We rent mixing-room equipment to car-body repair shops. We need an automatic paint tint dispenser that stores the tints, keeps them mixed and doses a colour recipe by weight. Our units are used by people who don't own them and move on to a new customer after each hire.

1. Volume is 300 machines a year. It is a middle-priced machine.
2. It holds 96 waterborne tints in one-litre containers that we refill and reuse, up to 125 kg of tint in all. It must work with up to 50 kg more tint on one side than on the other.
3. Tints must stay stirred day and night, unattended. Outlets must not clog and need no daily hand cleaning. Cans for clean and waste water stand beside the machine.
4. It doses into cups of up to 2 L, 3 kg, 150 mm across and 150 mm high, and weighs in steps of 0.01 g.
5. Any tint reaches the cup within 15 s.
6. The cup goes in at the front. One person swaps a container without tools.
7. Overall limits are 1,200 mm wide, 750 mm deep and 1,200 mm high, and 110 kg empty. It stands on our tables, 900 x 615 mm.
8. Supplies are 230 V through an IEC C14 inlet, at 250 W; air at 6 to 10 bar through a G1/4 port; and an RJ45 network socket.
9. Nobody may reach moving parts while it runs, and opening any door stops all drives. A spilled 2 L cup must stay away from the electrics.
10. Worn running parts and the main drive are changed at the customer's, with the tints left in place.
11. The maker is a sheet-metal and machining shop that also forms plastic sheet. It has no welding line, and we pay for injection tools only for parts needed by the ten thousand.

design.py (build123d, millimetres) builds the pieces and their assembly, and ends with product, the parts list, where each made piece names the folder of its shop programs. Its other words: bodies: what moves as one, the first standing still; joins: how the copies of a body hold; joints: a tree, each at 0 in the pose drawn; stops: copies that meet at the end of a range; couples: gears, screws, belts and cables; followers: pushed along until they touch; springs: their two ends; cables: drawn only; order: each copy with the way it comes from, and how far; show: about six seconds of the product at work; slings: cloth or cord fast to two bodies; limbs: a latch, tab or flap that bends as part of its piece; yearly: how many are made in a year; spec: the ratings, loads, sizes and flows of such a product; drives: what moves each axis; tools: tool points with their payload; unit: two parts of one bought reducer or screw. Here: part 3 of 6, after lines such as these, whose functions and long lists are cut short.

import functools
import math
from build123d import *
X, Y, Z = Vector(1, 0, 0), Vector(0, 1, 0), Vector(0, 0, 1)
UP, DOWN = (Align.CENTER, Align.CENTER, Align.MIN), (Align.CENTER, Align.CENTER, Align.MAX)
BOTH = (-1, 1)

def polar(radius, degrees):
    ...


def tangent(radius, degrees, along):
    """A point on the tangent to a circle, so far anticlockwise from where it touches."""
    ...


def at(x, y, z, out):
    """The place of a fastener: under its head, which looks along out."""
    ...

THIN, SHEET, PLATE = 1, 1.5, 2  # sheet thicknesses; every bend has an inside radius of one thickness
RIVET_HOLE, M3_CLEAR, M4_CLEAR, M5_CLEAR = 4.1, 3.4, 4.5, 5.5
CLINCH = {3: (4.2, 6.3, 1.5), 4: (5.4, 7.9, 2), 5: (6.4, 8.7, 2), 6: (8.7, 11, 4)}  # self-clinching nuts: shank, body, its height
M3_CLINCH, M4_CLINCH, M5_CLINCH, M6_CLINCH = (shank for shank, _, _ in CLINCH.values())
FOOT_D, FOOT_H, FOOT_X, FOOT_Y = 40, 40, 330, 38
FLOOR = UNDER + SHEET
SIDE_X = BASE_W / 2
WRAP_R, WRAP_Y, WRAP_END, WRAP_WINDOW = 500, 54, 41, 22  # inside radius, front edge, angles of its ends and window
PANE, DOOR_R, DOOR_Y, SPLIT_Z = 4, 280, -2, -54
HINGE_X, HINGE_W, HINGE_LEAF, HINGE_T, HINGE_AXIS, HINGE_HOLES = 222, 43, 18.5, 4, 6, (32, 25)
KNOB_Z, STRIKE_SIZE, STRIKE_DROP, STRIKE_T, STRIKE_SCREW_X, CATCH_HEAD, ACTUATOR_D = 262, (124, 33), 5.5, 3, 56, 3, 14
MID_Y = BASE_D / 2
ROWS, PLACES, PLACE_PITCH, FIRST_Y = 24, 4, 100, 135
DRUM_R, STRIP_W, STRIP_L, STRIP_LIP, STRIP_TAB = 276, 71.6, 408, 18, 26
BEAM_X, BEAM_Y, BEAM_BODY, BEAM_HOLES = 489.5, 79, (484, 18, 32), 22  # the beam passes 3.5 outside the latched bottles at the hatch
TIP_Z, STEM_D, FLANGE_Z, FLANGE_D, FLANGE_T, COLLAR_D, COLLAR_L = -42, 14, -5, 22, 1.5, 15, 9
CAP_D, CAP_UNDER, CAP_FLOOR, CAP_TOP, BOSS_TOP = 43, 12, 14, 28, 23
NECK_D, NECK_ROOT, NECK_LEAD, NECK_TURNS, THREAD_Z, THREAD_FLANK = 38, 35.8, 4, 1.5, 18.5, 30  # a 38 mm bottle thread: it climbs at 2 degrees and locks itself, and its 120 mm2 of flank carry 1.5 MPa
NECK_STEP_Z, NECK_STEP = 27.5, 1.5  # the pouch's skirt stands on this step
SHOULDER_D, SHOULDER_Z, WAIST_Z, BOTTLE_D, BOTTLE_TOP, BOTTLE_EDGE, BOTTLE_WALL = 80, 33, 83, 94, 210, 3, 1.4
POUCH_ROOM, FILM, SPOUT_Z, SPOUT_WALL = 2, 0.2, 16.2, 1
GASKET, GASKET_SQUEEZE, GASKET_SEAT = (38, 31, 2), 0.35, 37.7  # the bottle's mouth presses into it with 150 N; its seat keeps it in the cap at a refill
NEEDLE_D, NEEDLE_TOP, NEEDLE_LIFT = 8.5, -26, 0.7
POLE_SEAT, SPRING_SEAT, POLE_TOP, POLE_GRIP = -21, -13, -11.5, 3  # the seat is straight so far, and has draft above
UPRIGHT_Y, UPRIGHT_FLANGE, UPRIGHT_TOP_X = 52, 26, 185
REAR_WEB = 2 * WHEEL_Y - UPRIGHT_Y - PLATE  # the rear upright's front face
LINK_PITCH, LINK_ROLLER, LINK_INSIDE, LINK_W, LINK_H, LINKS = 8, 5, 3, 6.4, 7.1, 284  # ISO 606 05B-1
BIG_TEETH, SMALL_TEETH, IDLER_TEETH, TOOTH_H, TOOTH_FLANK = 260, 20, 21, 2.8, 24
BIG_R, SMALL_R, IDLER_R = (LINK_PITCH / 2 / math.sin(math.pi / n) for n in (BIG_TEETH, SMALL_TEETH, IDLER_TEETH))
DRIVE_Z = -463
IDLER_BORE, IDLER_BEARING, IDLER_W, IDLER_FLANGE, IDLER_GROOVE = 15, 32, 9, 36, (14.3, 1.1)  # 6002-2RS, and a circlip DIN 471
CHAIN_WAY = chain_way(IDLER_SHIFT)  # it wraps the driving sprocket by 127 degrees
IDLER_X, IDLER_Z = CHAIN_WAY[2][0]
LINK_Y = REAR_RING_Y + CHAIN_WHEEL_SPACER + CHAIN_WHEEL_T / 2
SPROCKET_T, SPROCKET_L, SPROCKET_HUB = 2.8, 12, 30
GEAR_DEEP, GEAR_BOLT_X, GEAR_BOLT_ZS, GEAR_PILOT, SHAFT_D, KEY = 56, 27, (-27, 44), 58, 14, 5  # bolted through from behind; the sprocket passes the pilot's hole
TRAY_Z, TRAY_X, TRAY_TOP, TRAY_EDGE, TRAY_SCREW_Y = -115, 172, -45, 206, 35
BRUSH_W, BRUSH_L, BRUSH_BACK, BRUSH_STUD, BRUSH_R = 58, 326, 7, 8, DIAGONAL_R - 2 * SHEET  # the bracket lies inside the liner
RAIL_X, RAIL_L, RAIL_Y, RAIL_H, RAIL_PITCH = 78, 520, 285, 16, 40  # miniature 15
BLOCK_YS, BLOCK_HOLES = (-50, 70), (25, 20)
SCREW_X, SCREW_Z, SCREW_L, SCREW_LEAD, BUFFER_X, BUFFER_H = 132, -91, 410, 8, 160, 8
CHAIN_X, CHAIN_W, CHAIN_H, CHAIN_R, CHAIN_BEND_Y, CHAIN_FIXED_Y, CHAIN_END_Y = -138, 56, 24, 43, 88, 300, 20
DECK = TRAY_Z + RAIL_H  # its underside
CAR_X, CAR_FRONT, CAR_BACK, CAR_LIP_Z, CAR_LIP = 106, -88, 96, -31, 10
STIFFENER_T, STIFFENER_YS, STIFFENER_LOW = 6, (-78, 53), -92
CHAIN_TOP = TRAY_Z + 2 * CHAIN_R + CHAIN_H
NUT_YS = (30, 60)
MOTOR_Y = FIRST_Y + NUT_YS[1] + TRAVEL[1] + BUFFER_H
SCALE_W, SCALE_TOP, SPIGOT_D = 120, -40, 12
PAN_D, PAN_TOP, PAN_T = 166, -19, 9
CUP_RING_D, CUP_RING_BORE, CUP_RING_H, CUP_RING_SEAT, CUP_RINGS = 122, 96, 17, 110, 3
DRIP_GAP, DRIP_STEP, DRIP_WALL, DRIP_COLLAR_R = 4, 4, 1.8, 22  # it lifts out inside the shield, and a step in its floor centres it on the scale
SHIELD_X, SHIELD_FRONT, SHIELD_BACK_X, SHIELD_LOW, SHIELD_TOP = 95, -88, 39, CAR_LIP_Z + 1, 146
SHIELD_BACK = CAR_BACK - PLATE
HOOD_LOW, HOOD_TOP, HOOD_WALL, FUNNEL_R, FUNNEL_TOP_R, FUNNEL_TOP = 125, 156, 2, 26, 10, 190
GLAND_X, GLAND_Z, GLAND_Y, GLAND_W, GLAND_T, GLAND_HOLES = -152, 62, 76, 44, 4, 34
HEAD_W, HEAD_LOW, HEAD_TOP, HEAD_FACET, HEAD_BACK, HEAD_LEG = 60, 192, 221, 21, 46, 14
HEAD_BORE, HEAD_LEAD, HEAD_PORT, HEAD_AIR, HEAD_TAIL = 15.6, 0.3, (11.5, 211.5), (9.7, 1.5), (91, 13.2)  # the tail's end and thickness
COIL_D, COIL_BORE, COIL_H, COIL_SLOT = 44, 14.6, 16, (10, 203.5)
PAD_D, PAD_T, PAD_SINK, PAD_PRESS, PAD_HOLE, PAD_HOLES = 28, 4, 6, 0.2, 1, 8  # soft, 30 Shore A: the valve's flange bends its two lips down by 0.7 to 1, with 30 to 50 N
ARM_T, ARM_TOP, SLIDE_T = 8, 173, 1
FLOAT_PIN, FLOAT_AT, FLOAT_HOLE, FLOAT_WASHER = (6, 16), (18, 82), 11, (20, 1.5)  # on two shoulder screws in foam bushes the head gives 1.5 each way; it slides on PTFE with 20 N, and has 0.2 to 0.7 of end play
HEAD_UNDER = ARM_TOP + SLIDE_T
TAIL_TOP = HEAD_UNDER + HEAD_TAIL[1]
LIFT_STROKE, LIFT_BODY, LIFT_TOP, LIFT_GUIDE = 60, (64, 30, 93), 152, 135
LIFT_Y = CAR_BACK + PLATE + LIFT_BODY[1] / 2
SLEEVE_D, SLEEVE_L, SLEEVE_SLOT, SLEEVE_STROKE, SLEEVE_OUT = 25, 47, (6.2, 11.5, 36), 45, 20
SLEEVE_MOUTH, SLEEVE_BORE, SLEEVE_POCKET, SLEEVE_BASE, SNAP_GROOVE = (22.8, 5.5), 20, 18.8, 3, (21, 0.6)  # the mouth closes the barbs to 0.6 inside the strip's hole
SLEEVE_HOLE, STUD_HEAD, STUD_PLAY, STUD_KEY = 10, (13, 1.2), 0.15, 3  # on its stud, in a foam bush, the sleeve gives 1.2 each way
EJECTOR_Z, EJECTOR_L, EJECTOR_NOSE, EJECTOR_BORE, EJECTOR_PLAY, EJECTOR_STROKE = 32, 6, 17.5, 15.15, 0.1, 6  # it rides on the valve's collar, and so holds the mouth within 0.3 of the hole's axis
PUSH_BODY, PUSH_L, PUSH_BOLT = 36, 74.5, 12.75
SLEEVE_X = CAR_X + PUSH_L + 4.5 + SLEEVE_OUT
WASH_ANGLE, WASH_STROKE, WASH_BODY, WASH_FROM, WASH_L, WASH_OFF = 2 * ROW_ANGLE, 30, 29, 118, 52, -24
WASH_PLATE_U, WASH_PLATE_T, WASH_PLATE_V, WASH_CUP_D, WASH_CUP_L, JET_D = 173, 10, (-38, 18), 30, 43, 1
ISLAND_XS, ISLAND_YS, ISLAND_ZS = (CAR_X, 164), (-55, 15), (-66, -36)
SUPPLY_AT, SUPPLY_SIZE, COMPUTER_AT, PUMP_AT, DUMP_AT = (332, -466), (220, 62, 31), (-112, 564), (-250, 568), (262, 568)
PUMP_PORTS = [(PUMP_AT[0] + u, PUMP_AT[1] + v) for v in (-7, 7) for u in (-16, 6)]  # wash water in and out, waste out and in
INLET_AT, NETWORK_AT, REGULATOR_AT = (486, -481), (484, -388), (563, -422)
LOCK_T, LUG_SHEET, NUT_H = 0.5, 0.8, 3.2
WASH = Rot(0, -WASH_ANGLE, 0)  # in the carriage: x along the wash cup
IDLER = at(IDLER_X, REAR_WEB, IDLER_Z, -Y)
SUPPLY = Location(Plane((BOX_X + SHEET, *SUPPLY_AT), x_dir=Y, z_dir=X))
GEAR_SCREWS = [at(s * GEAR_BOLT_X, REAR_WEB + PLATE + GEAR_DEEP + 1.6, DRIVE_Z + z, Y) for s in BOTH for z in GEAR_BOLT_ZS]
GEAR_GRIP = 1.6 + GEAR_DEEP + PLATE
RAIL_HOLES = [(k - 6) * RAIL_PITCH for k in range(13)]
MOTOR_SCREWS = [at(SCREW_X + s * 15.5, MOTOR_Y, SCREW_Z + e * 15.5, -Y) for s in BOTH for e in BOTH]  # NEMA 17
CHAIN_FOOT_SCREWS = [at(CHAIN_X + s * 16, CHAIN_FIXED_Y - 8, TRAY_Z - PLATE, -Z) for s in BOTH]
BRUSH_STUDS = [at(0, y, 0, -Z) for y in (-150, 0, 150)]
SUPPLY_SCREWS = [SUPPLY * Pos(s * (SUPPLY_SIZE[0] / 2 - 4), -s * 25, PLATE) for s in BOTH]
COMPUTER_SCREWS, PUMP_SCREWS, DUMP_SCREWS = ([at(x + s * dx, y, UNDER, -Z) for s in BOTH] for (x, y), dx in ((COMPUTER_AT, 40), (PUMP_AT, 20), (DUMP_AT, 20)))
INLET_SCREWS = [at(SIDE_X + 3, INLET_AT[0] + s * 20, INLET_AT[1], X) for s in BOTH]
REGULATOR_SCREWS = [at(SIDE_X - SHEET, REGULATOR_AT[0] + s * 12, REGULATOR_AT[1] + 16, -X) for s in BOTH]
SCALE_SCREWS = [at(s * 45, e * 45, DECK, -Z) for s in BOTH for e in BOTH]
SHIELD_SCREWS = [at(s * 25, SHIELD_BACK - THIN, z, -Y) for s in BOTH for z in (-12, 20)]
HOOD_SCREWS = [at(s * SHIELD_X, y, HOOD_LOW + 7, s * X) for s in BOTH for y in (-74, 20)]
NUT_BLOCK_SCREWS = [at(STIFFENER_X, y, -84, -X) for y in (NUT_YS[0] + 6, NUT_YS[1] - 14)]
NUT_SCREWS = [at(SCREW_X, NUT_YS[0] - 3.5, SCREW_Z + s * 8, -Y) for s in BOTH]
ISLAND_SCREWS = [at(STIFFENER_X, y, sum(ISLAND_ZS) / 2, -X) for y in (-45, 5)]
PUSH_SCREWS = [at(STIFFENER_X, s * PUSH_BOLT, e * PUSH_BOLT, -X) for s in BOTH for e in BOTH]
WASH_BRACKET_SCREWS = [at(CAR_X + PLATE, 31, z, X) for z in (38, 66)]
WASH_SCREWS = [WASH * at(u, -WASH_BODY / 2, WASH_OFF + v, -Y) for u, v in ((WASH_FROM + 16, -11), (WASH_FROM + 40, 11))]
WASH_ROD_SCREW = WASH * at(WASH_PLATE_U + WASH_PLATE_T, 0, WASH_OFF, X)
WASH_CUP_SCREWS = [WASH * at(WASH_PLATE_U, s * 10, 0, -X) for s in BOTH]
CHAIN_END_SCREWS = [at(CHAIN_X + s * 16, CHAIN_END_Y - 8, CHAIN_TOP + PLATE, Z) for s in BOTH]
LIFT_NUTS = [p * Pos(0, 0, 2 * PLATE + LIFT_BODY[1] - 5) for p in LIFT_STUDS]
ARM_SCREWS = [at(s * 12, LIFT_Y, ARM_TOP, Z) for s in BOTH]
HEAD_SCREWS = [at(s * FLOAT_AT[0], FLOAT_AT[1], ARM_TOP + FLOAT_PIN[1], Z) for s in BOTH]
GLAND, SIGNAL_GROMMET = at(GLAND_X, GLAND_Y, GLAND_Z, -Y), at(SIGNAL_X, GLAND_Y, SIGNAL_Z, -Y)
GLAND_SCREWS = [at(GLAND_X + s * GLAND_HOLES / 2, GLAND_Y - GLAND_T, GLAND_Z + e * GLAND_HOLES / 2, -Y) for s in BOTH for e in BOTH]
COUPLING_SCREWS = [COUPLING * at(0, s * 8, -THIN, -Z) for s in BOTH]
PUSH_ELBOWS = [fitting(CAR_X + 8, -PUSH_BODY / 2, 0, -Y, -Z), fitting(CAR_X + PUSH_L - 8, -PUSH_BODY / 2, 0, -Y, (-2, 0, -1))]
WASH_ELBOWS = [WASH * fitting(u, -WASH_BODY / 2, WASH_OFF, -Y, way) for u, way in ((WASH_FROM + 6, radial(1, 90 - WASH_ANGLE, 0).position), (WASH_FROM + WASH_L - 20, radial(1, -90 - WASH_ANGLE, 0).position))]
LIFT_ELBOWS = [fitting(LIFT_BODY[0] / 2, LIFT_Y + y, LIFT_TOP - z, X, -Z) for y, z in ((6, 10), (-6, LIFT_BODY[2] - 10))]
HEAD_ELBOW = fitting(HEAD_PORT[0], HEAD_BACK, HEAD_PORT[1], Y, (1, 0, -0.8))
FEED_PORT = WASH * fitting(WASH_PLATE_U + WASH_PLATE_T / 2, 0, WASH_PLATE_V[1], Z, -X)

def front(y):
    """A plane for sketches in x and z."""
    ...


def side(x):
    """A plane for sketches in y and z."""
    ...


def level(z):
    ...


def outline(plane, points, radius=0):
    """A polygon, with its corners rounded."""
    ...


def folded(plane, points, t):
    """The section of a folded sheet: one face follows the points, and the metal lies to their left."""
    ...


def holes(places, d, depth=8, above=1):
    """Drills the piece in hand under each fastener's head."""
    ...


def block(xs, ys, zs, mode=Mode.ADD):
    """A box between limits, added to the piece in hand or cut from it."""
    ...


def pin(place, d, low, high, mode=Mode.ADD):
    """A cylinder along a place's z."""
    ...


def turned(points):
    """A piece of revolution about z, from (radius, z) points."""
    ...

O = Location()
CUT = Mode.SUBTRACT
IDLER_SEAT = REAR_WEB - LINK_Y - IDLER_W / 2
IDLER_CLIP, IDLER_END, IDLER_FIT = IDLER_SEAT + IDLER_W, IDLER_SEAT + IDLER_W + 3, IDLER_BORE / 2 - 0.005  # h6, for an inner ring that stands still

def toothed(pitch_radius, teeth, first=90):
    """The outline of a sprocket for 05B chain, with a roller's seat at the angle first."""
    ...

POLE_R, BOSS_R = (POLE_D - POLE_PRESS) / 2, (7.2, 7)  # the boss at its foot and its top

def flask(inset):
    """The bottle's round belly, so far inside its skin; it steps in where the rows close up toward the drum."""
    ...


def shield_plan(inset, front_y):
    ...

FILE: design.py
def make_shield():
    with BuildPart() as part:
        extrude(folded(level(SHIELD_LOW), shield_plan(0, SHIELD_FRONT), THIN), SHIELD_TOP - SHIELD_LOW, dir=Z)
        holes(SHIELD_SCREWS, M4_CLEAR)
        holes(HOOD_SCREWS + COUPLING_SCREWS, M3_CLEAR)
        with BuildSketch(front(SHIELD_BACK)):  # it slides out over the scale's spigot
            with Locations((0, SHIELD_LOW)):
                RectangleRounded(SPIGOT_D + 6, 18, 3)
        extrude(amount=THIN, mode=CUT)
    return part.part


def hood_body(inset):
    """The hood's roof and funnel, so far inside the outer skin, running on past its edges."""
    draft, past = 3, 12
    slope = (FUNNEL_R - FUNNEL_TOP_R) / (FUNNEL_TOP - HOOD_TOP)
    grown = past * math.tan(math.radians(draft))
    with BuildPart() as part:
        extrude(outline(level(HOOD_LOW - past), shield_plan(THIN + inset - grown, SHIELD_FRONT - 24)), HOOD_TOP - inset - HOOD_LOW + past, dir=Z, taper=draft)
        fillet([e for e in part.edges() if e.center().Z > HOOD_LOW], 14 - inset)
        radius = FUNNEL_R - inset * math.hypot(1, slope)
        with Locations((0, 0, HOOD_TOP - 6)):
            Cone(radius + 6 * slope, radius - (FUNNEL_TOP + 4 - HOOD_TOP) * slope, FUNNEL_TOP + 10 - HOOD_TOP, align=UP)
        fillet(part.edges().filter_by(GeomType.CIRCLE).filter_by(lambda e: e.is_closed and e.center().Z < HOOD_TOP + 1), 4 + inset)
    return part.part


def make_hood():
    with BuildPart() as part:
        add(hood_body(0))
        block((-120, 120), (SHIELD_FRONT, 120), (HOOD_LOW, FUNNEL_TOP), Mode.INTERSECT)
        add(hood_body(HOOD_WALL), mode=CUT)
        holes(HOOD_SCREWS, M3_CLEAR)
    return part.part

DRIP_LOW = SCALE_TOP - DRIP_STEP


def drip_body(inset):
    """The drip tray's room, so far inside the outer skin, running on past the rim; a collar stands round the pan's hub."""
    draft, past = 10, 8
    slope, wall = math.tan(math.radians(draft)), inset / math.cos(math.radians(draft))
    shrunk, step = wall + (CAR_LIP_Z - DRIP_LOW - inset) * slope, 0.5 + wall - inset * slope
    with BuildPart() as part:
        floor = outline(level(DRIP_LOW + inset), shield_plan(DRIP_GAP + shrunk, SHIELD_FRONT + DRIP_GAP + shrunk), 16 - shrunk)
        extrude(floor, CAR_LIP_Z + past - DRIP_LOW - inset, dir=Z, taper=-draft)
        fillet(part.edges().group_by(Axis.Z)[0], 4 - inset)
        with BuildSketch(level(SCALE_TOP + inset)):
            RectangleRounded(SCALE_W + 2 * step, SCALE_W + 2 * step, 14 + step)
        extrude(amount=-DRIP_STEP - 1, taper=-draft, mode=CUT)
        with Locations((0, 0, SCALE_TOP)):
            Cone(DRIP_COLLAR_R + wall + (CAR_LIP_Z - SCALE_TOP) * slope, DRIP_COLLAR_R + wall - past * slope, CAR_LIP_Z + past - SCALE_TOP, align=UP, mode=CUT)
        fillet(part.edges().filter_by(lambda e: e.is_closed and e.center().Z < CAR_LIP_Z), 4 - inset)
        rims = part.edges().filter_by(lambda e: SCALE_W / 2 < math.hypot(e.center().X, e.center().Y) and max(abs(e.center().X), abs(e.center().Y)) < SCALE_W / 2 + 4).group_by(Axis.Z)
        fillet(rims[0], 2.4 - inset)
        if inset:
            fillet(part.edges().filter_by(lambda e: abs(e.center().Z - SCALE_TOP - inset) < 0.01 and not e.is_closed), inset)
    return part.part


def make_drip_tray():
    with BuildPart() as part:
        add(drip_body(0))
        block((-120, 120), (-120, 120), (DRIP_LOW, CAR_LIP_Z), Mode.INTERSECT)
        add(drip_body(DRIP_WALL), mode=CUT)
    return part.part


PAN_HUB = SCALE_TOP + 3
PAN_PROFILE = [(SPIGOT_D / 2 + 0.5, PAN_HUB), (19.5, PAN_HUB), (20, PAN_HUB + 0.5), (20, PAN_TOP - PAN_T), (PAN_D / 2 - 2, PAN_TOP - PAN_T), (PAN_D / 2, PAN_TOP - PAN_T + 2), (PAN_D / 2, PAN_TOP - 1), (PAN_D / 2 - 1, PAN_TOP),
               (CUP_RING_SEAT / 2 + 0.5, PAN_TOP), (CUP_RING_SEAT / 2, PAN_TOP - 0.5), (CUP_RING_SEAT / 2, PAN_TOP - 2.5), (SPIGOT_D / 2, PAN_TOP - 2.5), (SPIGOT_D / 2, PAN_HUB + 0.5)]
CUP_RING_PROFILE = [(CUP_RING_BORE / 2, -2), (CUP_RING_SEAT / 2 - 0.7, -2), (CUP_RING_SEAT / 2 - 0.2, -1.5), (CUP_RING_SEAT / 2 - 0.2, 0), (CUP_RING_D / 2 - 1, 0), (CUP_RING_D / 2, 1), (CUP_RING_D / 2, CUP_RING_H - 1), (CUP_RING_D / 2 - 1, CUP_RING_H),
                    (CUP_RING_SEAT / 2 + 0.5, CUP_RING_H), (CUP_RING_SEAT / 2, CUP_RING_H - 0.5), (CUP_RING_SEAT / 2, CUP_RING_H - 2.5), (CUP_RING_BORE / 2, CUP_RING_H - 2.5)]


def make_pan():
    with BuildPart() as part:
        revolve(outline(Plane.XZ, PAN_PROFILE), axis=Axis.Z)
    return part.part


def make_cup_ring():
    with BuildPart() as part:
        revolve(outline(Plane.XZ, CUP_RING_PROFILE), axis=Axis.Z)
    return part.part


NUT_BLOCK_XS, NUT_BLOCK_ZS = (CAR_X, 166), (-106, -74)  # its side passes the home sensor at 3.5


def make_nut_block():
    with BuildPart() as part:
        block(NUT_BLOCK_XS, NUT_YS, NUT_BLOCK_ZS)
        holes([at(SCREW_X, NUT_YS[0], SCREW_Z, -Y)], 10.5, depth=40)
        holes(NUT_SCREWS, 3, depth=13.5)
        holes(NUT_BLOCK_SCREWS, 4, depth=STIFFENER_T + 14)
    return part.part


HEAD_PLAN = [(HEAD_W / 2, HEAD_TAIL[0]), (-HEAD_W / 2, HEAD_TAIL[0]), (-HEAD_W / 2, -HEAD_FACET / 2), (-HEAD_FACET / 2, -HEAD_W / 2), (HEAD_FACET / 2, -HEAD_W / 2), (HEAD_W / 2, -HEAD_FACET / 2)]
COIL_LEAD_Z, PAD_Z = HEAD_LOW + COIL_H / 2, HEAD_TOP - PAD_SINK
FLOAT_SEATS = [p * Pos(0, 0, TAIL_TOP - ARM_TOP - FLOAT_PIN[1]) for p in HEAD_SCREWS]
ARM_FRONT = HEAD_BACK - HEAD_LEG - 2
PAD_PROFILE = [(8.15, 0), (8.8, 0), (8.9, 1.2), (10.3, 1.2), (10.5, 0), (PAD_D / 2 - 0.2, 0), ((PAD_D + PAD_PRESS) / 2, 0.4), ((PAD_D + PAD_PRESS) / 2, 2), (11.3, 2.2), (10.8, PAD_T), (10.2, PAD_T),
               (10, 2.2), (8.7, 2.2), (8.5, PAD_T), (7.9, PAD_T), (7.75, 2.2), (7.8, 1.2)]
PAD_WAYS = [Pos(*polar(9.45, k * 360 / PAD_HOLES), 0) for k in range(PAD_HOLES)]


def make_dosing_head():
    with BuildPart() as part:
        extrude(outline(level(HEAD_UNDER), HEAD_PLAN), HEAD_TOP - HEAD_UNDER, dir=Z)
        block((-40, 40), (-40, HEAD_BACK - HEAD_LEG), (ARM_TOP, HEAD_LOW), CUT)
        block((-40, 40), (HEAD_BACK, HEAD_TAIL[0]), (TAIL_TOP, HEAD_TOP), CUT)
        pin(O, HEAD_BORE, HEAD_LOW, HEAD_TOP, CUT)
        pin(O, COIL_D, HEAD_LOW, HEAD_LOW + COIL_H, CUT)
        pin(O, PAD_D, PAD_Z, HEAD_TOP, CUT)
        rims = part.edges().filter_by(GeomType.CIRCLE)
        chamfer([e for e in rims if (round(2 * e.radius, 1), round(e.arc_center.Z)) in ((HEAD_BORE, PAD_Z), (PAD_D, HEAD_TOP))], HEAD_LEAD)
        block((-COIL_SLOT[0] / 2, COIL_SLOT[0] / 2), (0, HEAD_TAIL[0]), (ARM_TOP, COIL_SLOT[1]), CUT)  # the coil goes in with its lead in this
        holes([HEAD_ELBOW], 5, depth=6)
        holes([HEAD_ELBOW], 4.2, depth=HEAD_BACK + 2)
        holes([Pos(HEAD_AIR[0], 0, PAD_Z)], HEAD_AIR[1], depth=PAD_Z - HEAD_PORT[1])
        holes(FLOAT_SEATS, FLOAT_HOLE, depth=HEAD_TAIL[1])
    return part.part


def make_seal_pad():
    """Two lips seal on the valve's flange and two feet in the head. The air runs round a groove between each pair and through the web, however the pad is turned."""
    with BuildPart() as part:
        revolve(outline(Plane.XZ, PAD_PROFILE), axis=Axis.Z)
        holes(PAD_WAYS, PAD_HOLE, depth=0, above=PAD_T)
    return part.part


def make_slide_pad():
    with BuildPart() as part:
        extrude(outline(level(ARM_TOP), [(-HEAD_W / 2, ARM_FRONT), (HEAD_W / 2, ARM_FRONT), (HEAD_W / 2, HEAD_TAIL[0] + 2), (-HEAD_W / 2, HEAD_TAIL[0] + 2)], 3), SLIDE_T, dir=Z)
        holes(HEAD_SCREWS, FLOAT_PIN[0] + 0.2, depth=FLOAT_PIN[1])
    return part.part


def make_lift_arm():
    with BuildPart() as part:
        extrude(outline(level(ARM_TOP), [(-HEAD_W / 2, ARM_FRONT), (HEAD_W / 2, ARM_FRONT), (HEAD_W / 2, LIFT_Y + 13), (-HEAD_W / 2, LIFT_Y + 13)], 3), ARM_T, dir=-Z)
        holes(ARM_SCREWS, M5_CLEAR)
        holes(HEAD_SCREWS, 5, depth=FLOAT_PIN[1] + ARM_T)
    return part.part


SLEEVE_BACK_Z, STUD_TOP = FLOAT_WASHER[1], SLEEVE_BASE + STUD_PLAY + STUD_HEAD[1]
SLEEVE_OUTSIDE = [(SLEEVE_HOLE / 2, SLEEVE_BACK_Z), (SLEEVE_D / 2 - 0.5, SLEEVE_BACK_Z), (SLEEVE_D / 2, SLEEVE_BACK_Z + 0.5), (SLEEVE_D / 2, SLEEVE_L)]
STUD_PROFILE = [(2, -7), (2.5, -6.5), (2.5, -1.6), (1.9, -1.6), (1.9, 0), (FLOAT_PIN[0] / 2, 0), (FLOAT_PIN[0] / 2, SLEEVE_BASE + STUD_PLAY), (STUD_HEAD[0] / 2, SLEEVE_BASE + STUD_PLAY), (STUD_HEAD[0] / 2, STUD_TOP)]
MOUTH_FLOOR, EJECTOR_STOP, SNAP_Z = SLEEVE_L - SLEEVE_MOUTH[1], EJECTOR_Z - EJECTOR_STROKE, EJECTOR_Z + EJECTOR_L
SLEEVE_INSIDE = [(SLEEVE_MOUTH[0] / 2 + 0.4, SLEEVE_L), (SLEEVE_MOUTH[0] / 2, SLEEVE_L - 0.25), (SLEEVE_MOUTH[0] / 2, MOUTH_FLOOR), (SLEEVE_BORE / 2 + 0.3, MOUTH_FLOOR), (SLEEVE_BORE / 2, MOUTH_FLOOR - 0.3),
                 (SLEEVE_BORE / 2, EJECTOR_STOP), (SLEEVE_POCKET / 2, EJECTOR_STOP), (SLEEVE_POCKET / 2, SLEEVE_BASE), (SLEEVE_HOLE / 2, SLEEVE_BASE)]
EJECTOR_PROFILE = [(EJECTOR_BORE / 2, EJECTOR_Z), ((SLEEVE_BORE - EJECTOR_PLAY) / 2, EJECTOR_Z), ((SLEEVE_BORE - EJECTOR_PLAY) / 2, SNAP_Z), (EJECTOR_NOSE / 2, SNAP_Z), (EJECTOR_NOSE / 2, SLEEVE_L),
                   (EJECTOR_BORE / 2 + 0.6, SLEEVE_L), (EJECTOR_BORE / 2, SLEEVE_L - 1.5)]
WASH_CUP_PROFILE = [(4, 0), (WASH_CUP_D / 2 - 0.5, 0), (WASH_CUP_D / 2, 0.5), (WASH_CUP_D / 2, WASH_CUP_L - 1), (WASH_CUP_D / 2 - 1, WASH_CUP_L), (9.5, WASH_CUP_L), (8, WASH_CUP_L - 1.5), (8, 11),
                    (JET_D / 2, 11), (JET_D / 2, 9), (1.5, 8.64), (1.5, 1.2), (4, 1.2)]  # its jet strikes the nozzle at 6 m/s, and the drain draws air in at the mouth


def make_sleeve():
    """Its mouth closes the fingers of the valve that faces the hatch."""
    wide, low, high = SLEEVE_SLOT
    with BuildPart() as part:
        revolve(outline(Plane.XZ, SLEEVE_OUTSIDE + SLEEVE_INSIDE), axis=Axis.Z)
        pin(O, SNAP_GROOVE[0], SNAP_Z - 0.1, SNAP_Z - 0.1 + SNAP_GROOVE[1], CUT)
        with BuildSketch(Plane.XZ):
            with Locations((0, (low + high) / 2)):
                SlotOverall(high - low, wide, rotation=90)
        extrude(amount=SLEEVE_D, both=True, mode=CUT)
    return part.part


def make_sleeve_stud():
    """Its shoulder seats on the push rod, and its head draws the sleeve back; the rod pushes through a thrust washer."""
    with BuildPart() as part:
        revolve(outline(Plane.XZ, [(0, STUD_PROFILE[0][1]), *STUD_PROFILE, (0, STUD_TOP)]), axis=Axis.Z)
        hexagon(O, STUD_KEY, STUD_TOP - STUD_KEY, STUD_TOP, CUT)
    return part.part


def make_ejector():
    """The valve's stem and collar lead it, and the sleeve with it, to their axis. Sprung against the flange, it pushes the freed container out by 5."""
    return turned(EJECTOR_PROFILE)


def make_wash_cup():
    with BuildPart() as part:
        revolve(outline(Plane.XZ, WASH_CUP_PROFILE), axis=Axis.Z)
        holes([at(0, s * 10, 0, -Z) for s in BOTH], 3, depth=8)
        block((-10, 10), (-20, 1 - WASH_CUP_D / 2), (9, 21), CUT)  # a flat for the drain
        holes([at(0, -WASH_CUP_D / 2, 15, -Y)], 5, depth=10)
    return part.part


def make_wash_plate():
    back = WASH.inverse()
    with BuildPart() as part:
        extrude(outline(side(WASH_PLATE_U), [(s * 15, WASH_PLATE_V[k]) for s, k in ((-1, 0), (1, 0), (1, 1), (-1, 1))], 3), WASH_PLATE_T, dir=X)
        holes([back * WASH_ROD_SCREW], M4_CLEAR, depth=12)
        holes([back * p for p in WASH_CUP_SCREWS], M3_CLEAR, depth=12)
        holes([back * FEED_PORT], 5, depth=6)
        holes([back * FEED_PORT], 4.2, depth=WASH_PLATE_V[1] + 2)
        holes([at(WASH_PLATE_U + WASH_PLATE_T, 0, 0, X)], 3, depth=WASH_PLATE_T / 2)
    return part.part


def make_wash_bracket():
    face = WASH_BODY / 2
    with BuildPart() as part:
        extrude(folded(level(26), [(CAR_X, 42), (CAR_X, face), (CAR_X + 12, face)], PLATE), 52, dir=Z)
        extrude(outline(front(face), [(CAR_X + 10, 26), (140, 26), (158, 58), (146, 78), (CAR_X + 10, 78)]), PLATE, dir=Y)
        holes(WASH_BRACKET_SCREWS, M4_CLEAR)
        holes(WASH_SCREWS, M3_CLINCH, depth=WASH_BODY + 4)
    return part.part


# ---------------------------------------------------------------- bought parts
SCREW_HEADS = {"ISO7380": {3: (5.7, 1.65, 2), 4: (7.6, 2.2, 2.5), 5: (9.5, 2.75, 3)}, "ISO4762": {3: (5.5, 3, 2.5), 4: (7, 4, 3), 5: (8.5, 5, 4), 6: (10, 6, 5), 8: (13, 8, 6)}}  # head, its height, key
SHOULDER_SCREWS = {6: (10, 4.5, 3, 3.8, 2.4, 5, 9.5), 10: (16, 7, 5, 6.2, 3.1, 8, 13)}  # head, its height, key, relief across and long, thread across and long
NUT_SIZES = {"ISO4032 M3": (3, 5.5, 2.4, 0), "ISO4032 M4": (4, 7, 3.2, 0), "ISO4032 M8": (8, 13, 6.8, 0), "ISO4035 M8x1": (8, 13, 4, 0), "ISO4035 M12x1": (12, 18, 6, 0),
             "ISO7040 M5": (5, 8, 4.7, 1.5)}  # thread, flats, height, nylon collar


def hexagon(place, flats, low, high, mode=Mode.ADD):
    with BuildSketch(Plane(place).offset(low)) as sketch:
        RegularPolygon(flats / 2, 6, major_radius=False)
    extrude(sketch.sketch, high - low, mode=mode)


def screw(standard, d, length):
    head, high, key = SCREW_HEADS[standard][d]
    with BuildPart() as part:
        with BuildSketch(Plane.XZ):
            with BuildLine():
                Polyline((0.65 * key, high), (0, high), (0, -length), (d / 2, -length), (d / 2, 0), (head / 2, 0), (head / 2, 0.15 * high))
                if standard == "ISO7380":
                    RadiusArc((head / 2, 0.15 * high), (0.65 * key, high), -0.6 * head)
                else:
                    Polyline((head / 2, 0.15 * high), (head / 2, high), (0.65 * key, high))
            make_face()
        revolve(axis=Axis.Z)
        hexagon(O, key, 0.4 * high, high, CUT)
    return part.part


def nut(name):
    d, flats, high, collar = NUT_SIZES[name]
    with BuildPart() as part:
        hexagon(O, flats, 0, high)
        pin(O, flats - 0.1 * d, 0, high + collar)
        pin(O, d, 0, high + collar, CUT)
    return part.part


def rivet(grip):
    """A 4 mm blind rivet as set."""
    return turned([(0, 0.4), (1.2, 0.4), (1.2, 1.3), (2.8, 1.1), (4, 0.4), (4, 0), (2, 0), (2, -grip), (2.8, -grip - 0.4), (2.8, -grip - 2), (1.8, -grip - 4), (0, -grip - 4)])


def ring(outside, bore, low, high):
    return turned([(bore / 2, low), (outside / 2, low), (outside / 2, high), (bore / 2, high)])


def clinch_nut(d):
    shank, body, high = CLINCH[d]
    return turned([(d / 2, -0.9), (shank / 2, -0.9), (shank / 2, 0), (body / 2, 0), (body / 2, high), (d / 2, high)])


def shoulder_screw(d, length):
    """ISO 7379."""
    head, high, key, neck, relief, size, end = SHOULDER_SCREWS[d]
    with BuildPart() as part:
        add(turned([(0, high), (head / 2, high), (head / 2, 0), (d / 2, 0), (d / 2, -length), (neck / 2, -length), (neck / 2, -length - relief), (size / 2, -length - relief), (size / 2, -length - end), (0, -length - end)]))
        hexagon(O, key, 0.45 * high, high, CUT)
    return part.part


def circlip(outside, bore, low, high):
    with BuildPart() as part:
        add(ring(outside, bore, low, high))
        block((0, outside), (-2, 2), (low, high), CUT)
    return part.part


def make_foot():
    return turned([(0, -FOOT_H), (FOOT_D / 2 - 3, -FOOT_H), (FOOT_D / 2 - 1, -FOOT_H + 2), (FOOT_D / 2, -FOOT_H / 2), (FOOT_D / 2 - 1, 0), (4, 0), (4, 14), (0, 14)])


def make_snap_ring():
    with BuildPart() as part:
        add(ring(SNAP_GROOVE[0], SNAP_GROOVE[0] - 3.2, SNAP_Z, SNAP_Z + 0.5))
        block((0, SLEEVE_D), (-2.5, 2.5), (0, SLEEVE_L), CUT)
    return part.part


GEAR_Y, WORM_OFFSET = REAR_WEB + PLATE, 30
WORM = at(0, GEAR_Y + GEAR_DEEP / 2 + 2, DRIVE_Z + WORM_OFFSET, X)
SHAFT = at(0, GEAR_Y, DRIVE_Z, -Y)
SPROCKET_Y = LINK_Y - SPROCKET_T / 2
KEY_BOX = ((-KEY / 2, KEY / 2), (SPROCKET_Y, SPROCKET_Y + SPROCKET_L), (DRIVE_Z + 4, DRIVE_Z + 4 + KEY))


def make_gearbox():
    with BuildPart() as part:
        extrude(outline(front(GEAR_Y), [(-40, DRIVE_Z - 38), (40, DRIVE_Z - 38), (40, DRIVE_Z + 56), (-40, DRIVE_Z + 56)], 8), GEAR_DEEP, dir=Y)
        pin(WORM, 58, 38, 56)
        pin(SHAFT, GEAR_PILOT, 0, PLATE)
        pin(SHAFT, SHAFT_D + 0.1, -40, PLATE, CUT)
        pin(SHAFT, 30.1, -30.1, -9.9, CUT)
        holes(GEAR_SCREWS, 6.5, depth=GEAR_GRIP)
    return part.part


def make_gear_shaft():
    with BuildPart() as part:
        pin(SHAFT, SHAFT_D, -39, GEAR_Y - SPROCKET_Y + 1.5)
        pin(SHAFT, 30, -30, -10)
        block(*KEY_BOX, CUT)
    return part.part


def make_wheel_motor():
    with BuildPart() as part:
        pin(WORM, 57, 56, 150)
        with Locations(WORM * Pos(0, 0, 62)):
            Box(57, 57, 12)
        block((100, 140), (GEAR_Y + 15, GEAR_Y + 45), (DRIVE_Z + 50, DRIVE_Z + 72))  # the driver's socket
    return part.part


def make_wheel_brake():
    with BuildPart() as part:
        pin(WORM, 54, 150, 184)
    return part.part


def make_wheel_encoder():
    with BuildPart() as part:
        pin(WORM, 40, 184, 204)
    return part.part


def make_key():  # DIN 6885
    with BuildPart() as part:
        block(*KEY_BOX)
    return part.part


SPROCKET_SCREW = at(0, SPROCKET_Y + 8.5, DRIVE_Z + SPROCKET_HUB / 2, Z)


def make_sprocket():
    with BuildPart() as part:
        extrude(front(SPROCKET_Y) * Pos(0, DRIVE_Z) * toothed(SMALL_R, SMALL_TEETH, chain_rollers()[1][1]), SPROCKET_T, dir=Y)
        pin(at(0, SPROCKET_Y, DRIVE_Z, Y), SPROCKET_HUB, 0, SPROCKET_L)
        pin(SHAFT, SHAFT_D, 0, 30, CUT)
        block(*KEY_BOX[:2], (DRIVE_Z, DRIVE_Z + 9.3), CUT)
        holes([SPROCKET_SCREW], 4, depth=7, above=2)
    return part.part


def make_idler():
    with BuildPart() as part:
        extrude(front(SPROCKET_Y) * Pos(IDLER_X, IDLER_Z) * toothed(IDLER_R, IDLER_TEETH, chain_rollers()[1][2]), SPROCKET_T, dir=Y)
        pin(IDLER, IDLER_BEARING + 4, IDLER_SEAT, IDLER_CLIP)
        pin(IDLER, 21.1, IDLER_SEAT, IDLER_CLIP, CUT)
    return part.part


def chain_rollers():
    """Where the rollers of the chain lie, one of them at the top; and the angle of a roller's seat on each wheel."""
    rollers, seats, done = [], [], -CHAIN_WAY[0][3] * BIG_TEETH / 360
    for (x, z), r, teeth, come, go, run in CHAIN_WAY:
        step, wrap = math.copysign(360 / teeth, r), abs(come - go) * teeth / 360
        alongs = [k - done for k in range(math.ceil(done), math.ceil(done + wrap + run / LINK_PITCH))]
        rollers += [(x + u, z + v) for u, v in (tangent(r, come + 90 - step * min(k, wrap), min(wrap - k, 0) * LINK_PITCH) for k in alongs)]
        seats.append(come + math.copysign(90, r) - step * alongs[0])
        done += wrap + run / LINK_PITCH
    return rollers, seats


def chain_loop(out):
    """All that lies within the chain's pitch line, grown by so much."""
    arcs = [[tuple(c + d for c, d in zip(centre, polar(r + out, a + 90))) for a in (come, (come + go) / 2, go)] for centre, r, _, come, go, _ in CHAIN_WAY]
    with BuildSketch() as sketch:
        with BuildLine():
            for arc, following in zip(arcs, arcs[1:] + arcs[:1]):
                ThreePointArc(*arc)
                Line(arc[-1], following[0])
        make_face()
    return sketch.sketch


def make_drive_chain():
    band = chain_loop(LINK_H / 2) - chain_loop(-LINK_H / 2)
    with BuildPart() as part:
        for s in BOTH:
            extrude(front(LINK_Y + s * LINK_INSIDE / 2) * band, (LINK_W - LINK_INSIDE) / 2, dir=s * Y)
        with Locations([at(x, LINK_Y, z, Y) for x, z in chain_rollers()[0]]):
            Cylinder(LINK_ROLLER / 2, LINK_INSIDE)
    return part.part


def make_pouch():
    """A film bag, drawn full. It is pushed empty into the bottle, until its skirt stands on the step in the neck, and is filled there through its spout; the valve's boss then plugs the spout as the valve is screwed on."""
    (foot, tip), top, skirt = BOSS_R, SHOULDER_Z + POUCH_ROOM + 1, NECK_ROOT / 2 - BOTTLE_WALL - 0.3
    boss = lambda z: foot + (tip - foot) * (z - CAP_FLOOR) / (BOSS_TOP - 0.6 - CAP_FLOOR) - 0.01
    bore, outside = foot + 0.1, foot + 0.1 + SPOUT_WALL
    bead = [(bore, SPOUT_Z + 5.5), (boss(SPOUT_Z + 5), SPOUT_Z + 5), (boss(SPOUT_Z + 2), SPOUT_Z + 2), (bore + 0.3, SPOUT_Z)]  # 0.3 smaller when free, and drawn as pressed on
    deck, step = SPOUT_Z + SPOUT_WALL, NECK_STEP_Z - 0.4 * BOTTLE_WALL + 0.3
    flange = [(skirt, SPOUT_Z), (skirt, step), (skirt - SPOUT_WALL, step + SPOUT_WALL), (skirt - SPOUT_WALL, deck)]
    with BuildPart() as part:
        add(flask(POUCH_ROOM))
        add(flask(POUCH_ROOM + FILM), mode=CUT)
        pin(O, bore + outside, 0, top, CUT)
        revolve(outline(Plane.XZ, [*bead, *flange, (outside, deck), (outside, top), (bore, top)]), axis=Axis.Z)
        holes([Pos(*polar(12, a), deck) for a in range(0, 360, 90)], 2.5, depth=2)  # the air's way to the room between bottle and bag
    return part.part


def make_neck_gasket():
    return ring(*GASKET[:2], CAP_FLOOR, CAP_FLOOR + GASKET[2])


NEEDLE_SPRING = dict(wire=0.4, outer=4.1, active_coils=12, free_length=18, fitted_length=SPRING_SEAT - NEEDLE_TOP)  # 2 N shut, 2.3 N open; the coil pulls 7.9 N cold and 5.4 N when 60 K warmer, and holds 4.2 N on half its current
EJECTOR_SPRING = dict(wire=1.4, outer=18.4, active_coils=4, free_length=45, fitted_length=EJECTOR_Z - SLEEVE_BASE)  # 32 to 42 N


def coil(spring):
    return ring(spring["outer"], spring["outer"] - 2 * spring["wire"], 0, spring["fitted_length"])


def make_needle_spring():
    return coil(NEEDLE_SPRING)


def make_ejector_spring():
    return coil(EJECTOR_SPRING)


def make_brush():
    """A plastic lath with three studs and rows of nylon bristles; z points at the valves."""
    with BuildPart() as part:
        block((-BRUSH_W / 2, BRUSH_W / 2), (-BRUSH_L / 2, BRUSH_L / 2), (0, BRUSH_BACK))
        for stud in BRUSH_STUDS:
            pin(stud, 3, 0, BRUSH_STUD)
        for k in range(-7, 8):  # the bristles reach 3 past the valves' tips, and are drawn as these bend them back
            x = k * 3.8
            reach = math.sqrt((DRUM_R + TIP_Z - 0.1) ** 2 - (abs(x) + 0.75) ** 2) - BRUSH_R - SHEET
            block((x - 0.75, x + 0.75), (4 - BRUSH_L / 2, BRUSH_L / 2 - 4), (BRUSH_BACK, reach))
    return part.part


def make_star_knob():
    with BuildPart() as part:
        with BuildSketch(level(9)):
            Circle(10)
            with PolarLocations(11.5, 5):
                Circle(3.5, mode=CUT)
        extrude(amount=7)
        pin(O, 10, 0, 9)
        pin(O, 5, -6, 0)
    return part.part


def make_knob():
    return turned([(0, 10), (2.5, 10), (2.5, 0), (8, 0), (6, 5), (6.5, 11), (11, 16), (16.5, 18.5), (17, 20), (15, 22), (8, 23), (0, 23.2)])


BARREL = at(0, 0, HINGE_AXIS, X)


def hinge_leaf(s):
    """An adjustable friction hinge's leaf: the fixed one (-1) has the middle knuckle, the pin and the setting screw."""
    with BuildPart() as part:
        with BuildSketch():
            with Locations((0, s * (HINGE_LEAF + 6) / 2)):
                RectangleRounded(HINGE_W, HINGE_LEAF - 6, 2)
        extrude(amount=HINGE_T)
        for low, high in [(-10, 10)] if s < 0 else [(-HINGE_W / 2, -10.1), (10.1, HINGE_W / 2)]:
            pin(BARREL, 10, low, high)
            block((low, high), (s * 0.6, s * 8), (0, HINGE_T))
        pin(BARREL, 4 if s < 0 else 4.1, -HINGE_W / 2, HINGE_W / 2, Mode.ADD if s < 0 else CUT)
        if s < 0:
            pin(Pos(0, -HINGE_HOLES[1] / 2, 0), 7, HINGE_T, HINGE_T + 1.5)
            hexagon(Pos(0, -HINGE_HOLES[1] / 2, 0), 3, HINGE_T - 1, HINGE_T + 1.5, CUT)
        holes([Pos(e * HINGE_HOLES[0] / 2, s * HINGE_HOLES[1] / 2, HINGE_T) for e in BOTH], 4.3)
    return part.part


def make_catch():
    return turned([(0, -24), (6, -24), (6, 0), (8.5, 0), (8.5, CATCH_HEAD), (0, CATCH_HEAD)])


def make_actuator():
    """It lies flush in the strike plate, and the knob is screwed on its stud."""
    return turned([(0, -PANE - STRIKE_T), (ACTUATOR_D / 2, -PANE - STRIKE_T), (ACTUATOR_D / 2, -PANE), (2.5, -PANE), (2.5, 7.5), (2, 8), (0, 8)])


def beam_unit(screws, window):
    """A small box on the inside of the wrap, with a window that looks along the wheel."""
    (inner, deep, high), y = BEAM_BODY, screws[0].position.Y
    toward = math.copysign(1, MID_Y - y)
    with BuildPart() as part:
        block((inner, math.sqrt(WRAP_R ** 2 - high ** 2 / 4)), (y + toward * 7, y + toward * (7 - deep)), (-high / 2, high / 2))
        block((BEAM_X - 4, BEAM_X + 4), (y + toward * 7, y + toward * 6.5), (-window / 2, window / 2), CUT)
        holes(screws, 3, depth=9)
    return part.part


def make_sensor():
    return turned([(0, -38), (2.5, -38), (3, -30), (4, -30), (4, 0), (0, 0)])


def make_button():
    with BuildPart() as part:
        add(turned([(0, -30), (7.5, -30), (7.5, -18), (9.5, -18), (9.5, 0), (11.5, 0), (11.5, 1), (10, 2.5), (7, 2.5), (7, 2), (6.6, 2), (6.6, 4), (0, 4.5)]))
    return part.part


def panel_nut(d, flats, t=SHEET):
    with BuildPart() as part:
        hexagon(O, flats, -t - 3, -t)
        pin(O, d, -6, 0, CUT)
    return part.part


def make_network_socket():
    with BuildPart() as part:
        add(turned([(0, -24), (10, -24), (10, 0), (13, 0), (13, 3), (0, 3)]))
        block((-6, 6), (-4, 4), (-10, 3), CUT)  # RJ45
    return part.part


def make_bulkhead():
    with BuildPart() as part:
        pin(O, 12, -14, 8)
        hexagon(O, 14, 0, 4)
        pin(O, 4, -14, 8, CUT)
    return part.part


def make_inlet():
    y, z = INLET_AT
    with BuildPart() as part:
        block((SIDE_X - 24, SIDE_X), (y - 13.5, y + 13.5), (z - 23, z + 23))
        extrude(outline(side(SIDE_X), [(y + u, z + v) for u, v in ((-16, -27), (16, -27), (26, 0), (16, 27), (-16, 27), (-26, 0))], 4), 3, dir=X)
        block((SIDE_X - 14, SIDE_X + 3), (y - 12, y + 12), (z - 21, z - 5), CUT)  # IEC 60320 C14
        block((SIDE_X, SIDE_X + 6), (y - 9, y + 9), (z + 9, z + 21))  # rocker
        holes(INLET_SCREWS, M3_CLEAR, depth=3)
    return part.part


def make_regulator():
    y, z = REGULATOR_AT
    with BuildPart() as part:
        block((SIDE_X, SIDE_X + 36), (y - 20, y + 20), (z - 14, z + 22))
        column = Pos(SIDE_X + 20, y, z)
        pin(column, 26, 22, 48)
        pin(column, 30, -76, -14)
        pin(column, 9, -90, -76)
        pin(at(SIDE_X, y, z, -X), 12, 0, 12)
        holes([at(SIDE_X + 18, y + 20, z, Y)], 13.16, depth=10)  # G1/4
        holes(REGULATOR_SCREWS, 4, depth=10)
    return part.part


def floor_unit(place, size, screws):
    """A boxed unit that stands on the base's floor."""
    with BuildPart() as part:
        with BuildSketch(level(FLOOR)):
            with Locations(place):
                RectangleRounded(*size[:2], 2)
        extrude(amount=size[2])
        holes(screws, 3, depth=SHEET + 6)
    return part.part


def make_supply():
    long, wide, high = SUPPLY_SIZE
    with BuildPart() as part:
        block((-long / 2, long / 2), (-wide / 2, wide / 2), (0, PLATE))
        block((24 - long / 2, long / 2 - 24), (-wide / 2, wide / 2), (0, high))
        block((10 - long / 2, long / 2 - 10), (-19, 19), (0, 22))  # terminals under their covers
        holes(within(SUPPLY.inverse(), SUPPLY_SCREWS), M3_CLEAR)
    return part.part


def make_computer():
    x, y = COMPUTER_AT
    with BuildPart() as part:
        add(floor_unit(COMPUTER_AT, (110, 32, 72), COMPUTER_SCREWS))
        for k in (-30, 0, 30):
            block((x + k - 7, x + k + 7), (y - 6, y + 6), (FLOOR + 72, FLOOR + 75))  # sockets
    return part.part


def make_pump():
    x, y = PUMP_AT
    with BuildPart() as part:
        add(floor_unit(PUMP_AT, (56, 30, 40), PUMP_SCREWS))
        pin(at(x + 28, y, FLOOR + 22, X), 27, 0, 20)
        for u, v in PUMP_PORTS:
            pin(Pos(u, v, FLOOR + 40), 7, 0, 8)
    return part.part


def make_dump_valve():
    x, y = DUMP_AT
    with BuildPart() as part:
        add(floor_unit(DUMP_AT, (56, 26, 30), DUMP_SCREWS))
        block((x + 4, x + 26), (y - 11, y + 11), (FLOOR + 30, FLOOR + 52))
        pin(Pos(x - 14, y, FLOOR + 30), 11, 0, 12)
        pin(at(x + 28, y, FLOOR + 15, X), 11, 0, 12)
    return part.part

def make_panel_standoff():
    with BuildPart() as part:
        hexagon(O, 8, -(UPRIGHT_Y - DOOR_Y - PANE), 0)
        holes([O, at(0, 0, -(UPRIGHT_Y - DOOR_Y - PANE), -Z)], 4, depth=10)
    return part.part


def rail_section(play):
    half = [(7.5 + play, -play), (7.5 + play, 4.5), (6.3 + play, 5.8), (6.3 + play, 6.8), (7.5 + play, 8), (7.5 + play, 10 + play)]
    return outline(front(0), half + [(-x, z) for x, z in half[::-1]])


def make_rail():
    with BuildPart() as part:
        extrude(rail_section(0), RAIL_L / 2, both=True)
        with Locations(*[(0, y, 10) for y in RAIL_HOLES]):
            CounterBoreHole(1.75, 3, 4.5)
    return part.part


def make_rail_block():
    with BuildPart() as part:
        block((-16, 16), (-13.5, 13.5), (4, RAIL_H))
        block((-15.5, 15.5), (-21, 21), (4, RAIL_H - 0.5))
        extrude(rail_section(0.05), 25, both=True, mode=CUT)
        holes([Pos(s * BLOCK_HOLES[0] / 2, e * BLOCK_HOLES[1] / 2, RAIL_H) for s in BOTH for e in BOTH], 3, depth=5)
    return part.part


STEPPER = at(SCREW_X, MOTOR_Y + PLATE, SCREW_Z, -Y)


def make_stepper():
    with BuildPart() as part:
        block((SCREW_X - 21.15, SCREW_X + 21.15), (MOTOR_Y + PLATE, MOTOR_Y + PLATE + 48), (SCREW_Z - 21.15, SCREW_Z + 21.15))
        chamfer(part.edges().filter_by(Axis.Y), 4)
        pin(STEPPER, 22, 0, PLATE)
        pin(STEPPER, 8.1, -40, PLATE, CUT)
        pin(STEPPER, 22.1, -32.1, -11.9, CUT)
        holes(MOTOR_SCREWS, 3, depth=PLATE + 4.5, above=-PLATE)
        block((SCREW_X - 27, SCREW_X - 21), (MOTOR_Y + 40, MOTOR_Y + 48), (SCREW_Z - 8, SCREW_Z + 8))  # socket
    return part.part


def make_lead_screw():
    with BuildPart() as part:
        pin(STEPPER, 8, -39, SCREW_L)
        pin(STEPPER, 22, -32, -12)
    return part.part


def make_lead_nut():
    place = at(SCREW_X, NUT_YS[0], SCREW_Z, -Y)
    with BuildPart() as part:
        pin(place, 10.2, -10, 5)
        pin(place, 22, 0, 3.5)
        pin(place, 8, -10, 5, CUT)
        holes(NUT_SCREWS, 3.5, depth=3.5)
    return part.part


def make_earth_lug():
    with BuildPart() as part:
        pin(O, 8, 0, LUG_SHEET)
        block((0, 8), (-2, 2), (0, LUG_SHEET))
        pin(at(0, 0, 2.2, X), 4, 7, 15)
        pin(O, 4.3, -1, 2, CUT)
    return part.part


def clinch_stud(d, length):
    return turned([(0, 0), (d / 2, 0), (d / 2, length - 0.5), (d / 2 - 0.5, length), (0, length)])


def make_bush():
    """A slit clip bearing: its bead springs out behind the sheet."""
    with BuildPart() as part:
        add(turned([(4.03, -PLATE - 2), (4.8, -PLATE - 2), (5.5, -PLATE - 0.6), (5.5, -PLATE - 0.2), (4.98, -PLATE - 0.2), (4.98, 0), (6.5, 0), (6.5, 0.8), (4.03, 0.8)]))
        block((0, 8), (-1, 1), (-6, 1), CUT)
    return part.part


def make_buffer():
    return turned([(0, -6), (2, -6), (2, 0), (5, 0), (4.5, BUFFER_H), (0, BUFFER_H)])


CHAIN_WALL, CHAIN_FOOT = 1.5, 7
CHAIN_PIN = at(CHAIN_X, CHAIN_END_Y - 24, CHAIN_TOP - CHAIN_H / 2, X)


def make_cable_chain():
    mid, half = TRAY_Z + CHAIN_H / 2 + CHAIN_R, CHAIN_W / 2
    last = Pos(0, FIRST_Y, 0) * CHAIN_PIN
    links = [Pos(0, CHAIN_FIXED_Y - 8 - 25.5 * k, mid - CHAIN_R) for k in range(9)] + [Pos(0, CHAIN_BEND_Y, mid) * Rot(-36 * k, 0, 0) * Pos(0, 0, -CHAIN_R) for k in range(1, 6)]
    links += [Pos(0, last.position.Y - 22 * k, mid + CHAIN_R) for k in (1, 0)]
    with BuildPart() as part:
        for x in (CHAIN_X - half, CHAIN_X + half - CHAIN_WALL):
            with BuildSketch(side(x)):
                with Locations((CHAIN_BEND_Y + 200, mid)):
                    SlotCenterToCenter(400, 2 * CHAIN_R + CHAIN_H)
                    SlotCenterToCenter(400, 2 * CHAIN_R - CHAIN_H, mode=CUT)
                with Locations((CHAIN_FIXED_Y, mid - 100), (last.position.Y + 7.5, mid)):
                    Rectangle(600, 200, align=Align.MIN, mode=CUT)
            extrude(amount=CHAIN_WALL)
        for link in links:
            with Locations(*[Pos(CHAIN_X, 0, 0) * link * Pos(0, 0, s * (CHAIN_H / 2 - 1.2)) for s in BOTH]):
                Box(CHAIN_W - 2, 14, CHAIN_WALL)
        for low in (-half - CHAIN_WALL, half):  # the pins that snap into the end bracket
            pin(last, 6, low, low + CHAIN_WALL)
        block((CHAIN_X - half + 1, CHAIN_X + half - 1), (CHAIN_FIXED_Y - 16, CHAIN_FIXED_Y), (TRAY_Z, TRAY_Z + CHAIN_FOOT))
        holes(CHAIN_FOOT_SCREWS, 3, depth=PLATE + CHAIN_FOOT)
    return part.part


def make_chain_bracket():
    inside, outside, ys = CHAIN_W / 2 + 0.2, CHAIN_W / 2 + 0.2 + CHAIN_WALL, (CHAIN_END_Y - 16, CHAIN_END_Y)
    with BuildPart() as part:
        block((CHAIN_X - outside, CHAIN_X + outside), ys, (CHAIN_TOP - CHAIN_FOOT, CHAIN_TOP))
        for s in BOTH:
            block((CHAIN_X + s * inside, CHAIN_X + s * outside), (ys[0] - 16, ys[1]), (CHAIN_TOP - CHAIN_H, CHAIN_TOP))
        pin(CHAIN_PIN, 6.1, -outside, outside, CUT)
        holes(CHAIN_END_SCREWS, 3, depth=PLATE + CHAIN_FOOT)
    return part.part


def make_scale():
    with BuildPart() as part:
        with BuildSketch(level(DECK + PLATE)):
            RectangleRounded(SCALE_W, SCALE_W, 14)
        extrude(amount=SCALE_TOP - DECK - PLATE)
        pin(O, 30, SCALE_TOP, PAN_HUB)
        pin(O, SPIGOT_D - 0.1, SCALE_TOP, PAN_TOP - 4)
        holes(SCALE_SCREWS, 3, depth=PLATE + 8)
    return part.part


def make_valve_island():
    with BuildPart() as part:
        block(ISLAND_XS, ISLAND_YS, ISLAND_ZS)
        for k in range(1, 5):
            x = ISLAND_XS[0] + k * 11.6
            block((x - 0.4, x + 0.4), ISLAND_YS, (ISLAND_ZS[1] - 3, ISLAND_ZS[1]), CUT)
        holes(ISLAND_SCREWS, 4, depth=STIFFENER_T + PLATE + 9)
    return part.part


def port(place):
    holes([place], 5, depth=4.5)


def make_push_cylinder():
    axis = at(CAR_X, 0, 0, X)
    with BuildPart() as part:
        block((CAR_X, CAR_X + PUSH_L), (-PUSH_BODY / 2, PUSH_BODY / 2), (-PUSH_BODY / 2, PUSH_BODY / 2))
        chamfer(part.edges().filter_by(Axis.X), 2)
        for s in BOTH:  # grooves for the switches
            block((CAR_X, CAR_X + PUSH_L), (-PUSH_BODY / 2, 2 - PUSH_BODY / 2), (s * 6, s * 8.5), CUT)
            block((CAR_X, CAR_X + PUSH_L), (s * 3, s * 7), (PUSH_BODY / 2 - 3, PUSH_BODY / 2), CUT)
        pin(axis, 20, 8, 8 + 8 + SLEEVE_STROKE, CUT)
        pin(axis, 10.1, 20, PUSH_L, CUT)
        holes(PUSH_SCREWS, 4, depth=STIFFENER_T + PLATE + 9)
        for elbow in PUSH_ELBOWS:
            port(elbow)
    return part.part


def make_push_rod():
    axis = at(CAR_X + SLEEVE_OUT, 0, 0, X)
    with BuildPart() as part:
        pin(axis, 19.9, 8, 16)
        pin(axis, 10, 16, PUSH_L + 4.5)
        for s in BOTH:
            block((SLEEVE_X - 4, SLEEVE_X), (-6, 6), (s * 4, s * 6), CUT)
        holes([at(SLEEVE_X, 0, 0, X)], 5, depth=8)
    return part.part


def wash_rod_section(play):
    """Two flats keep the rod from turning."""
    with BuildSketch(side(WASH_FROM + 10)) as sketch:
        with Locations((0, WASH_OFF)):
            Circle(4 + play)
            Rectangle(6.4 + 2 * play, 10, mode=Mode.INTERSECT)
    return sketch.sketch


def make_wash_cylinder():
    back, half = WASH.inverse(), WASH_BODY / 2
    with BuildPart() as part:
        block((WASH_FROM, WASH_FROM + WASH_L), (-half, half), (WASH_OFF - half, WASH_OFF + half))
        chamfer(part.edges().filter_by(Axis.X), 1)
        pin(at(WASH_FROM, 0, WASH_OFF, X), 16, 6, 6 + 6 + WASH_STROKE, CUT)
        extrude(wash_rod_section(0.05), WASH_L, dir=X, mode=CUT)
        holes([back * p for p in WASH_SCREWS], 3.2, depth=WASH_BODY)
        for elbow in WASH_ELBOWS:
            port(back * elbow)
    return part.part


def make_wash_rod():
    with BuildPart() as part:
        pin(at(WASH_FROM, 0, WASH_OFF, X), 15.9, 6, 12)
        extrude(wash_rod_section(0), WASH_PLATE_U - WASH_FROM - 10, dir=X)
        holes([at(WASH_PLATE_U, 0, WASH_OFF, X)], 4, depth=8)
    return part.part


LIFT_AXES = [Pos(x, LIFT_Y, LIFT_TOP) for x in (-22, 0, 22)]


def make_lift_cylinder():
    wide, deep, high = LIFT_BODY
    with BuildPart() as part:
        block((-wide / 2, wide / 2), (LIFT_Y - deep / 2, LIFT_Y + deep / 2), (LIFT_TOP - high, LIFT_TOP))
        chamfer(part.edges().filter_by(Axis.Z), 2)
        pin(LIFT_AXES[1], 16, -14 - LIFT_STROKE - 8, -14, CUT)
        pin(LIFT_AXES[1], 8.1, -20, 0, CUT)
        for guide in LIFT_AXES[::2]:
            pin(guide, 10.1, -high, 0, CUT)
        holes(LIFT_NUTS, 4.3, depth=deep)
        holes(LIFT_NUTS, 12, depth=0, above=6)
        for elbow in LIFT_ELBOWS:
            port(elbow)
    return part.part


def make_lift_slide():
    top = ARM_TOP - ARM_T
    with BuildPart() as part:
        block((-31, 31), (LIFT_Y - 13, LIFT_Y + 13), (top - 8, top))
        pin(LIFT_AXES[1], 15.9, -14 - LIFT_STROKE - 8, -14 - LIFT_STROKE)
        pin(LIFT_AXES[1], 8, -14 - LIFT_STROKE, top - LIFT_TOP - 1)
        for guide in LIFT_AXES[::2]:
            pin(guide, 10, top - LIFT_TOP - 8 - LIFT_GUIDE, top - LIFT_TOP - 1)
        holes(ARM_SCREWS, 5, depth=ARM_T + 8)
    return part.part


ELBOW_OUT = (16, 0, 9)


def make_elbow():
    with BuildPart() as part:
        pin(O, 5, -4, 0)
        hexagon(O, 8, 0, 3)
        pin(O, 9, 3, 14)
        pin(at(0, 0, ELBOW_OUT[2], X), 8.4, 0, ELBOW_OUT[0] - 2)
        pin(at(0, 0, ELBOW_OUT[2], X), 7, 0, ELBOW_OUT[0])
        pin(at(0, 0, ELBOW_OUT[2], X), 2.2, 0, ELBOW_OUT[0], CUT)
        pin(O, 2.4, -4, ELBOW_OUT[2] + 2, CUT)
    return part.part


def make_throttle():
    """An elbow with a needle, set by its knob and locked by a nut, which meters the air that leaves the cylinder."""
    with BuildPart() as part:
        add(make_elbow())
        hexagon(O, 7, 14, 16)
        pin(O, 3, 16, 19)
        pin(O, 5, 19, 24)
    return part.part


FEED_OUT = (14, 0, 21)


def make_feed_valve():
    with BuildPart() as part:
        pin(O, 5, -4, 0)
        hexagon(O, 8, 0, 6)
        pin(O, 7, 6, 13)
        block((-6, 10), (-7, 7), (13, 29))
        pin(at(0, 0, FEED_OUT[2], X), 8, 0, FEED_OUT[0])
        pin(at(0, 0, FEED_OUT[2], X), 2.2, 0, FEED_OUT[0], CUT)
        pin(O, 2.4, -4, FEED_OUT[2] + 2, CUT)
    return part.part


def make_gland():
    with BuildPart() as part:
        with BuildSketch(front(GLAND_Y)):
            with Locations((GLAND_X, GLAND_Z)):
                RectangleRounded(GLAND_W, GLAND_W, 5)
        extrude(amount=GLAND_T)
        pin(GLAND, 34, 0, GLAND_T + 4)
        pin(GLAND, 27.8, -PLATE - 1, 0)
        pin(GLAND, 24, -PLATE - 1, GLAND_T + 4, CUT)
        holes(GLAND_SCREWS, M4_CLEAR)
    return part.part


def make_spare_port():
    with BuildPart() as part:
        pin(O, 10, -9, 8)
        hexagon(O, 12, 0, 4)
        pin(O, 4, 5, 8, CUT)
    return part.part


def make_coupling():
    """An M12 plug and socket, mated, in their screwed holder."""
    axis = at(0, 0, 10, X)
    with BuildPart() as part:
        block((-6, 6), (-12, 12), (0, 8))
        pin(axis, 14, -26, 4)
        pin(axis, 15, 4, 14)
        pin(axis, 11, 14, 30)
        holes([at(0, s * 8, 0, -Z) for s in BOTH], 3, depth=8)
    return part.part


def make_grommet(hole, bore, t, lip=2):
    rim = hole / 2 + lip
    return turned([(bore / 2, -t - 2.5), (rim, -t - 2.5), (rim, -t), (hole / 2, -t), (hole / 2, 0), (rim, 0), (rim, 2.5), (bore / 2, 2.5)])
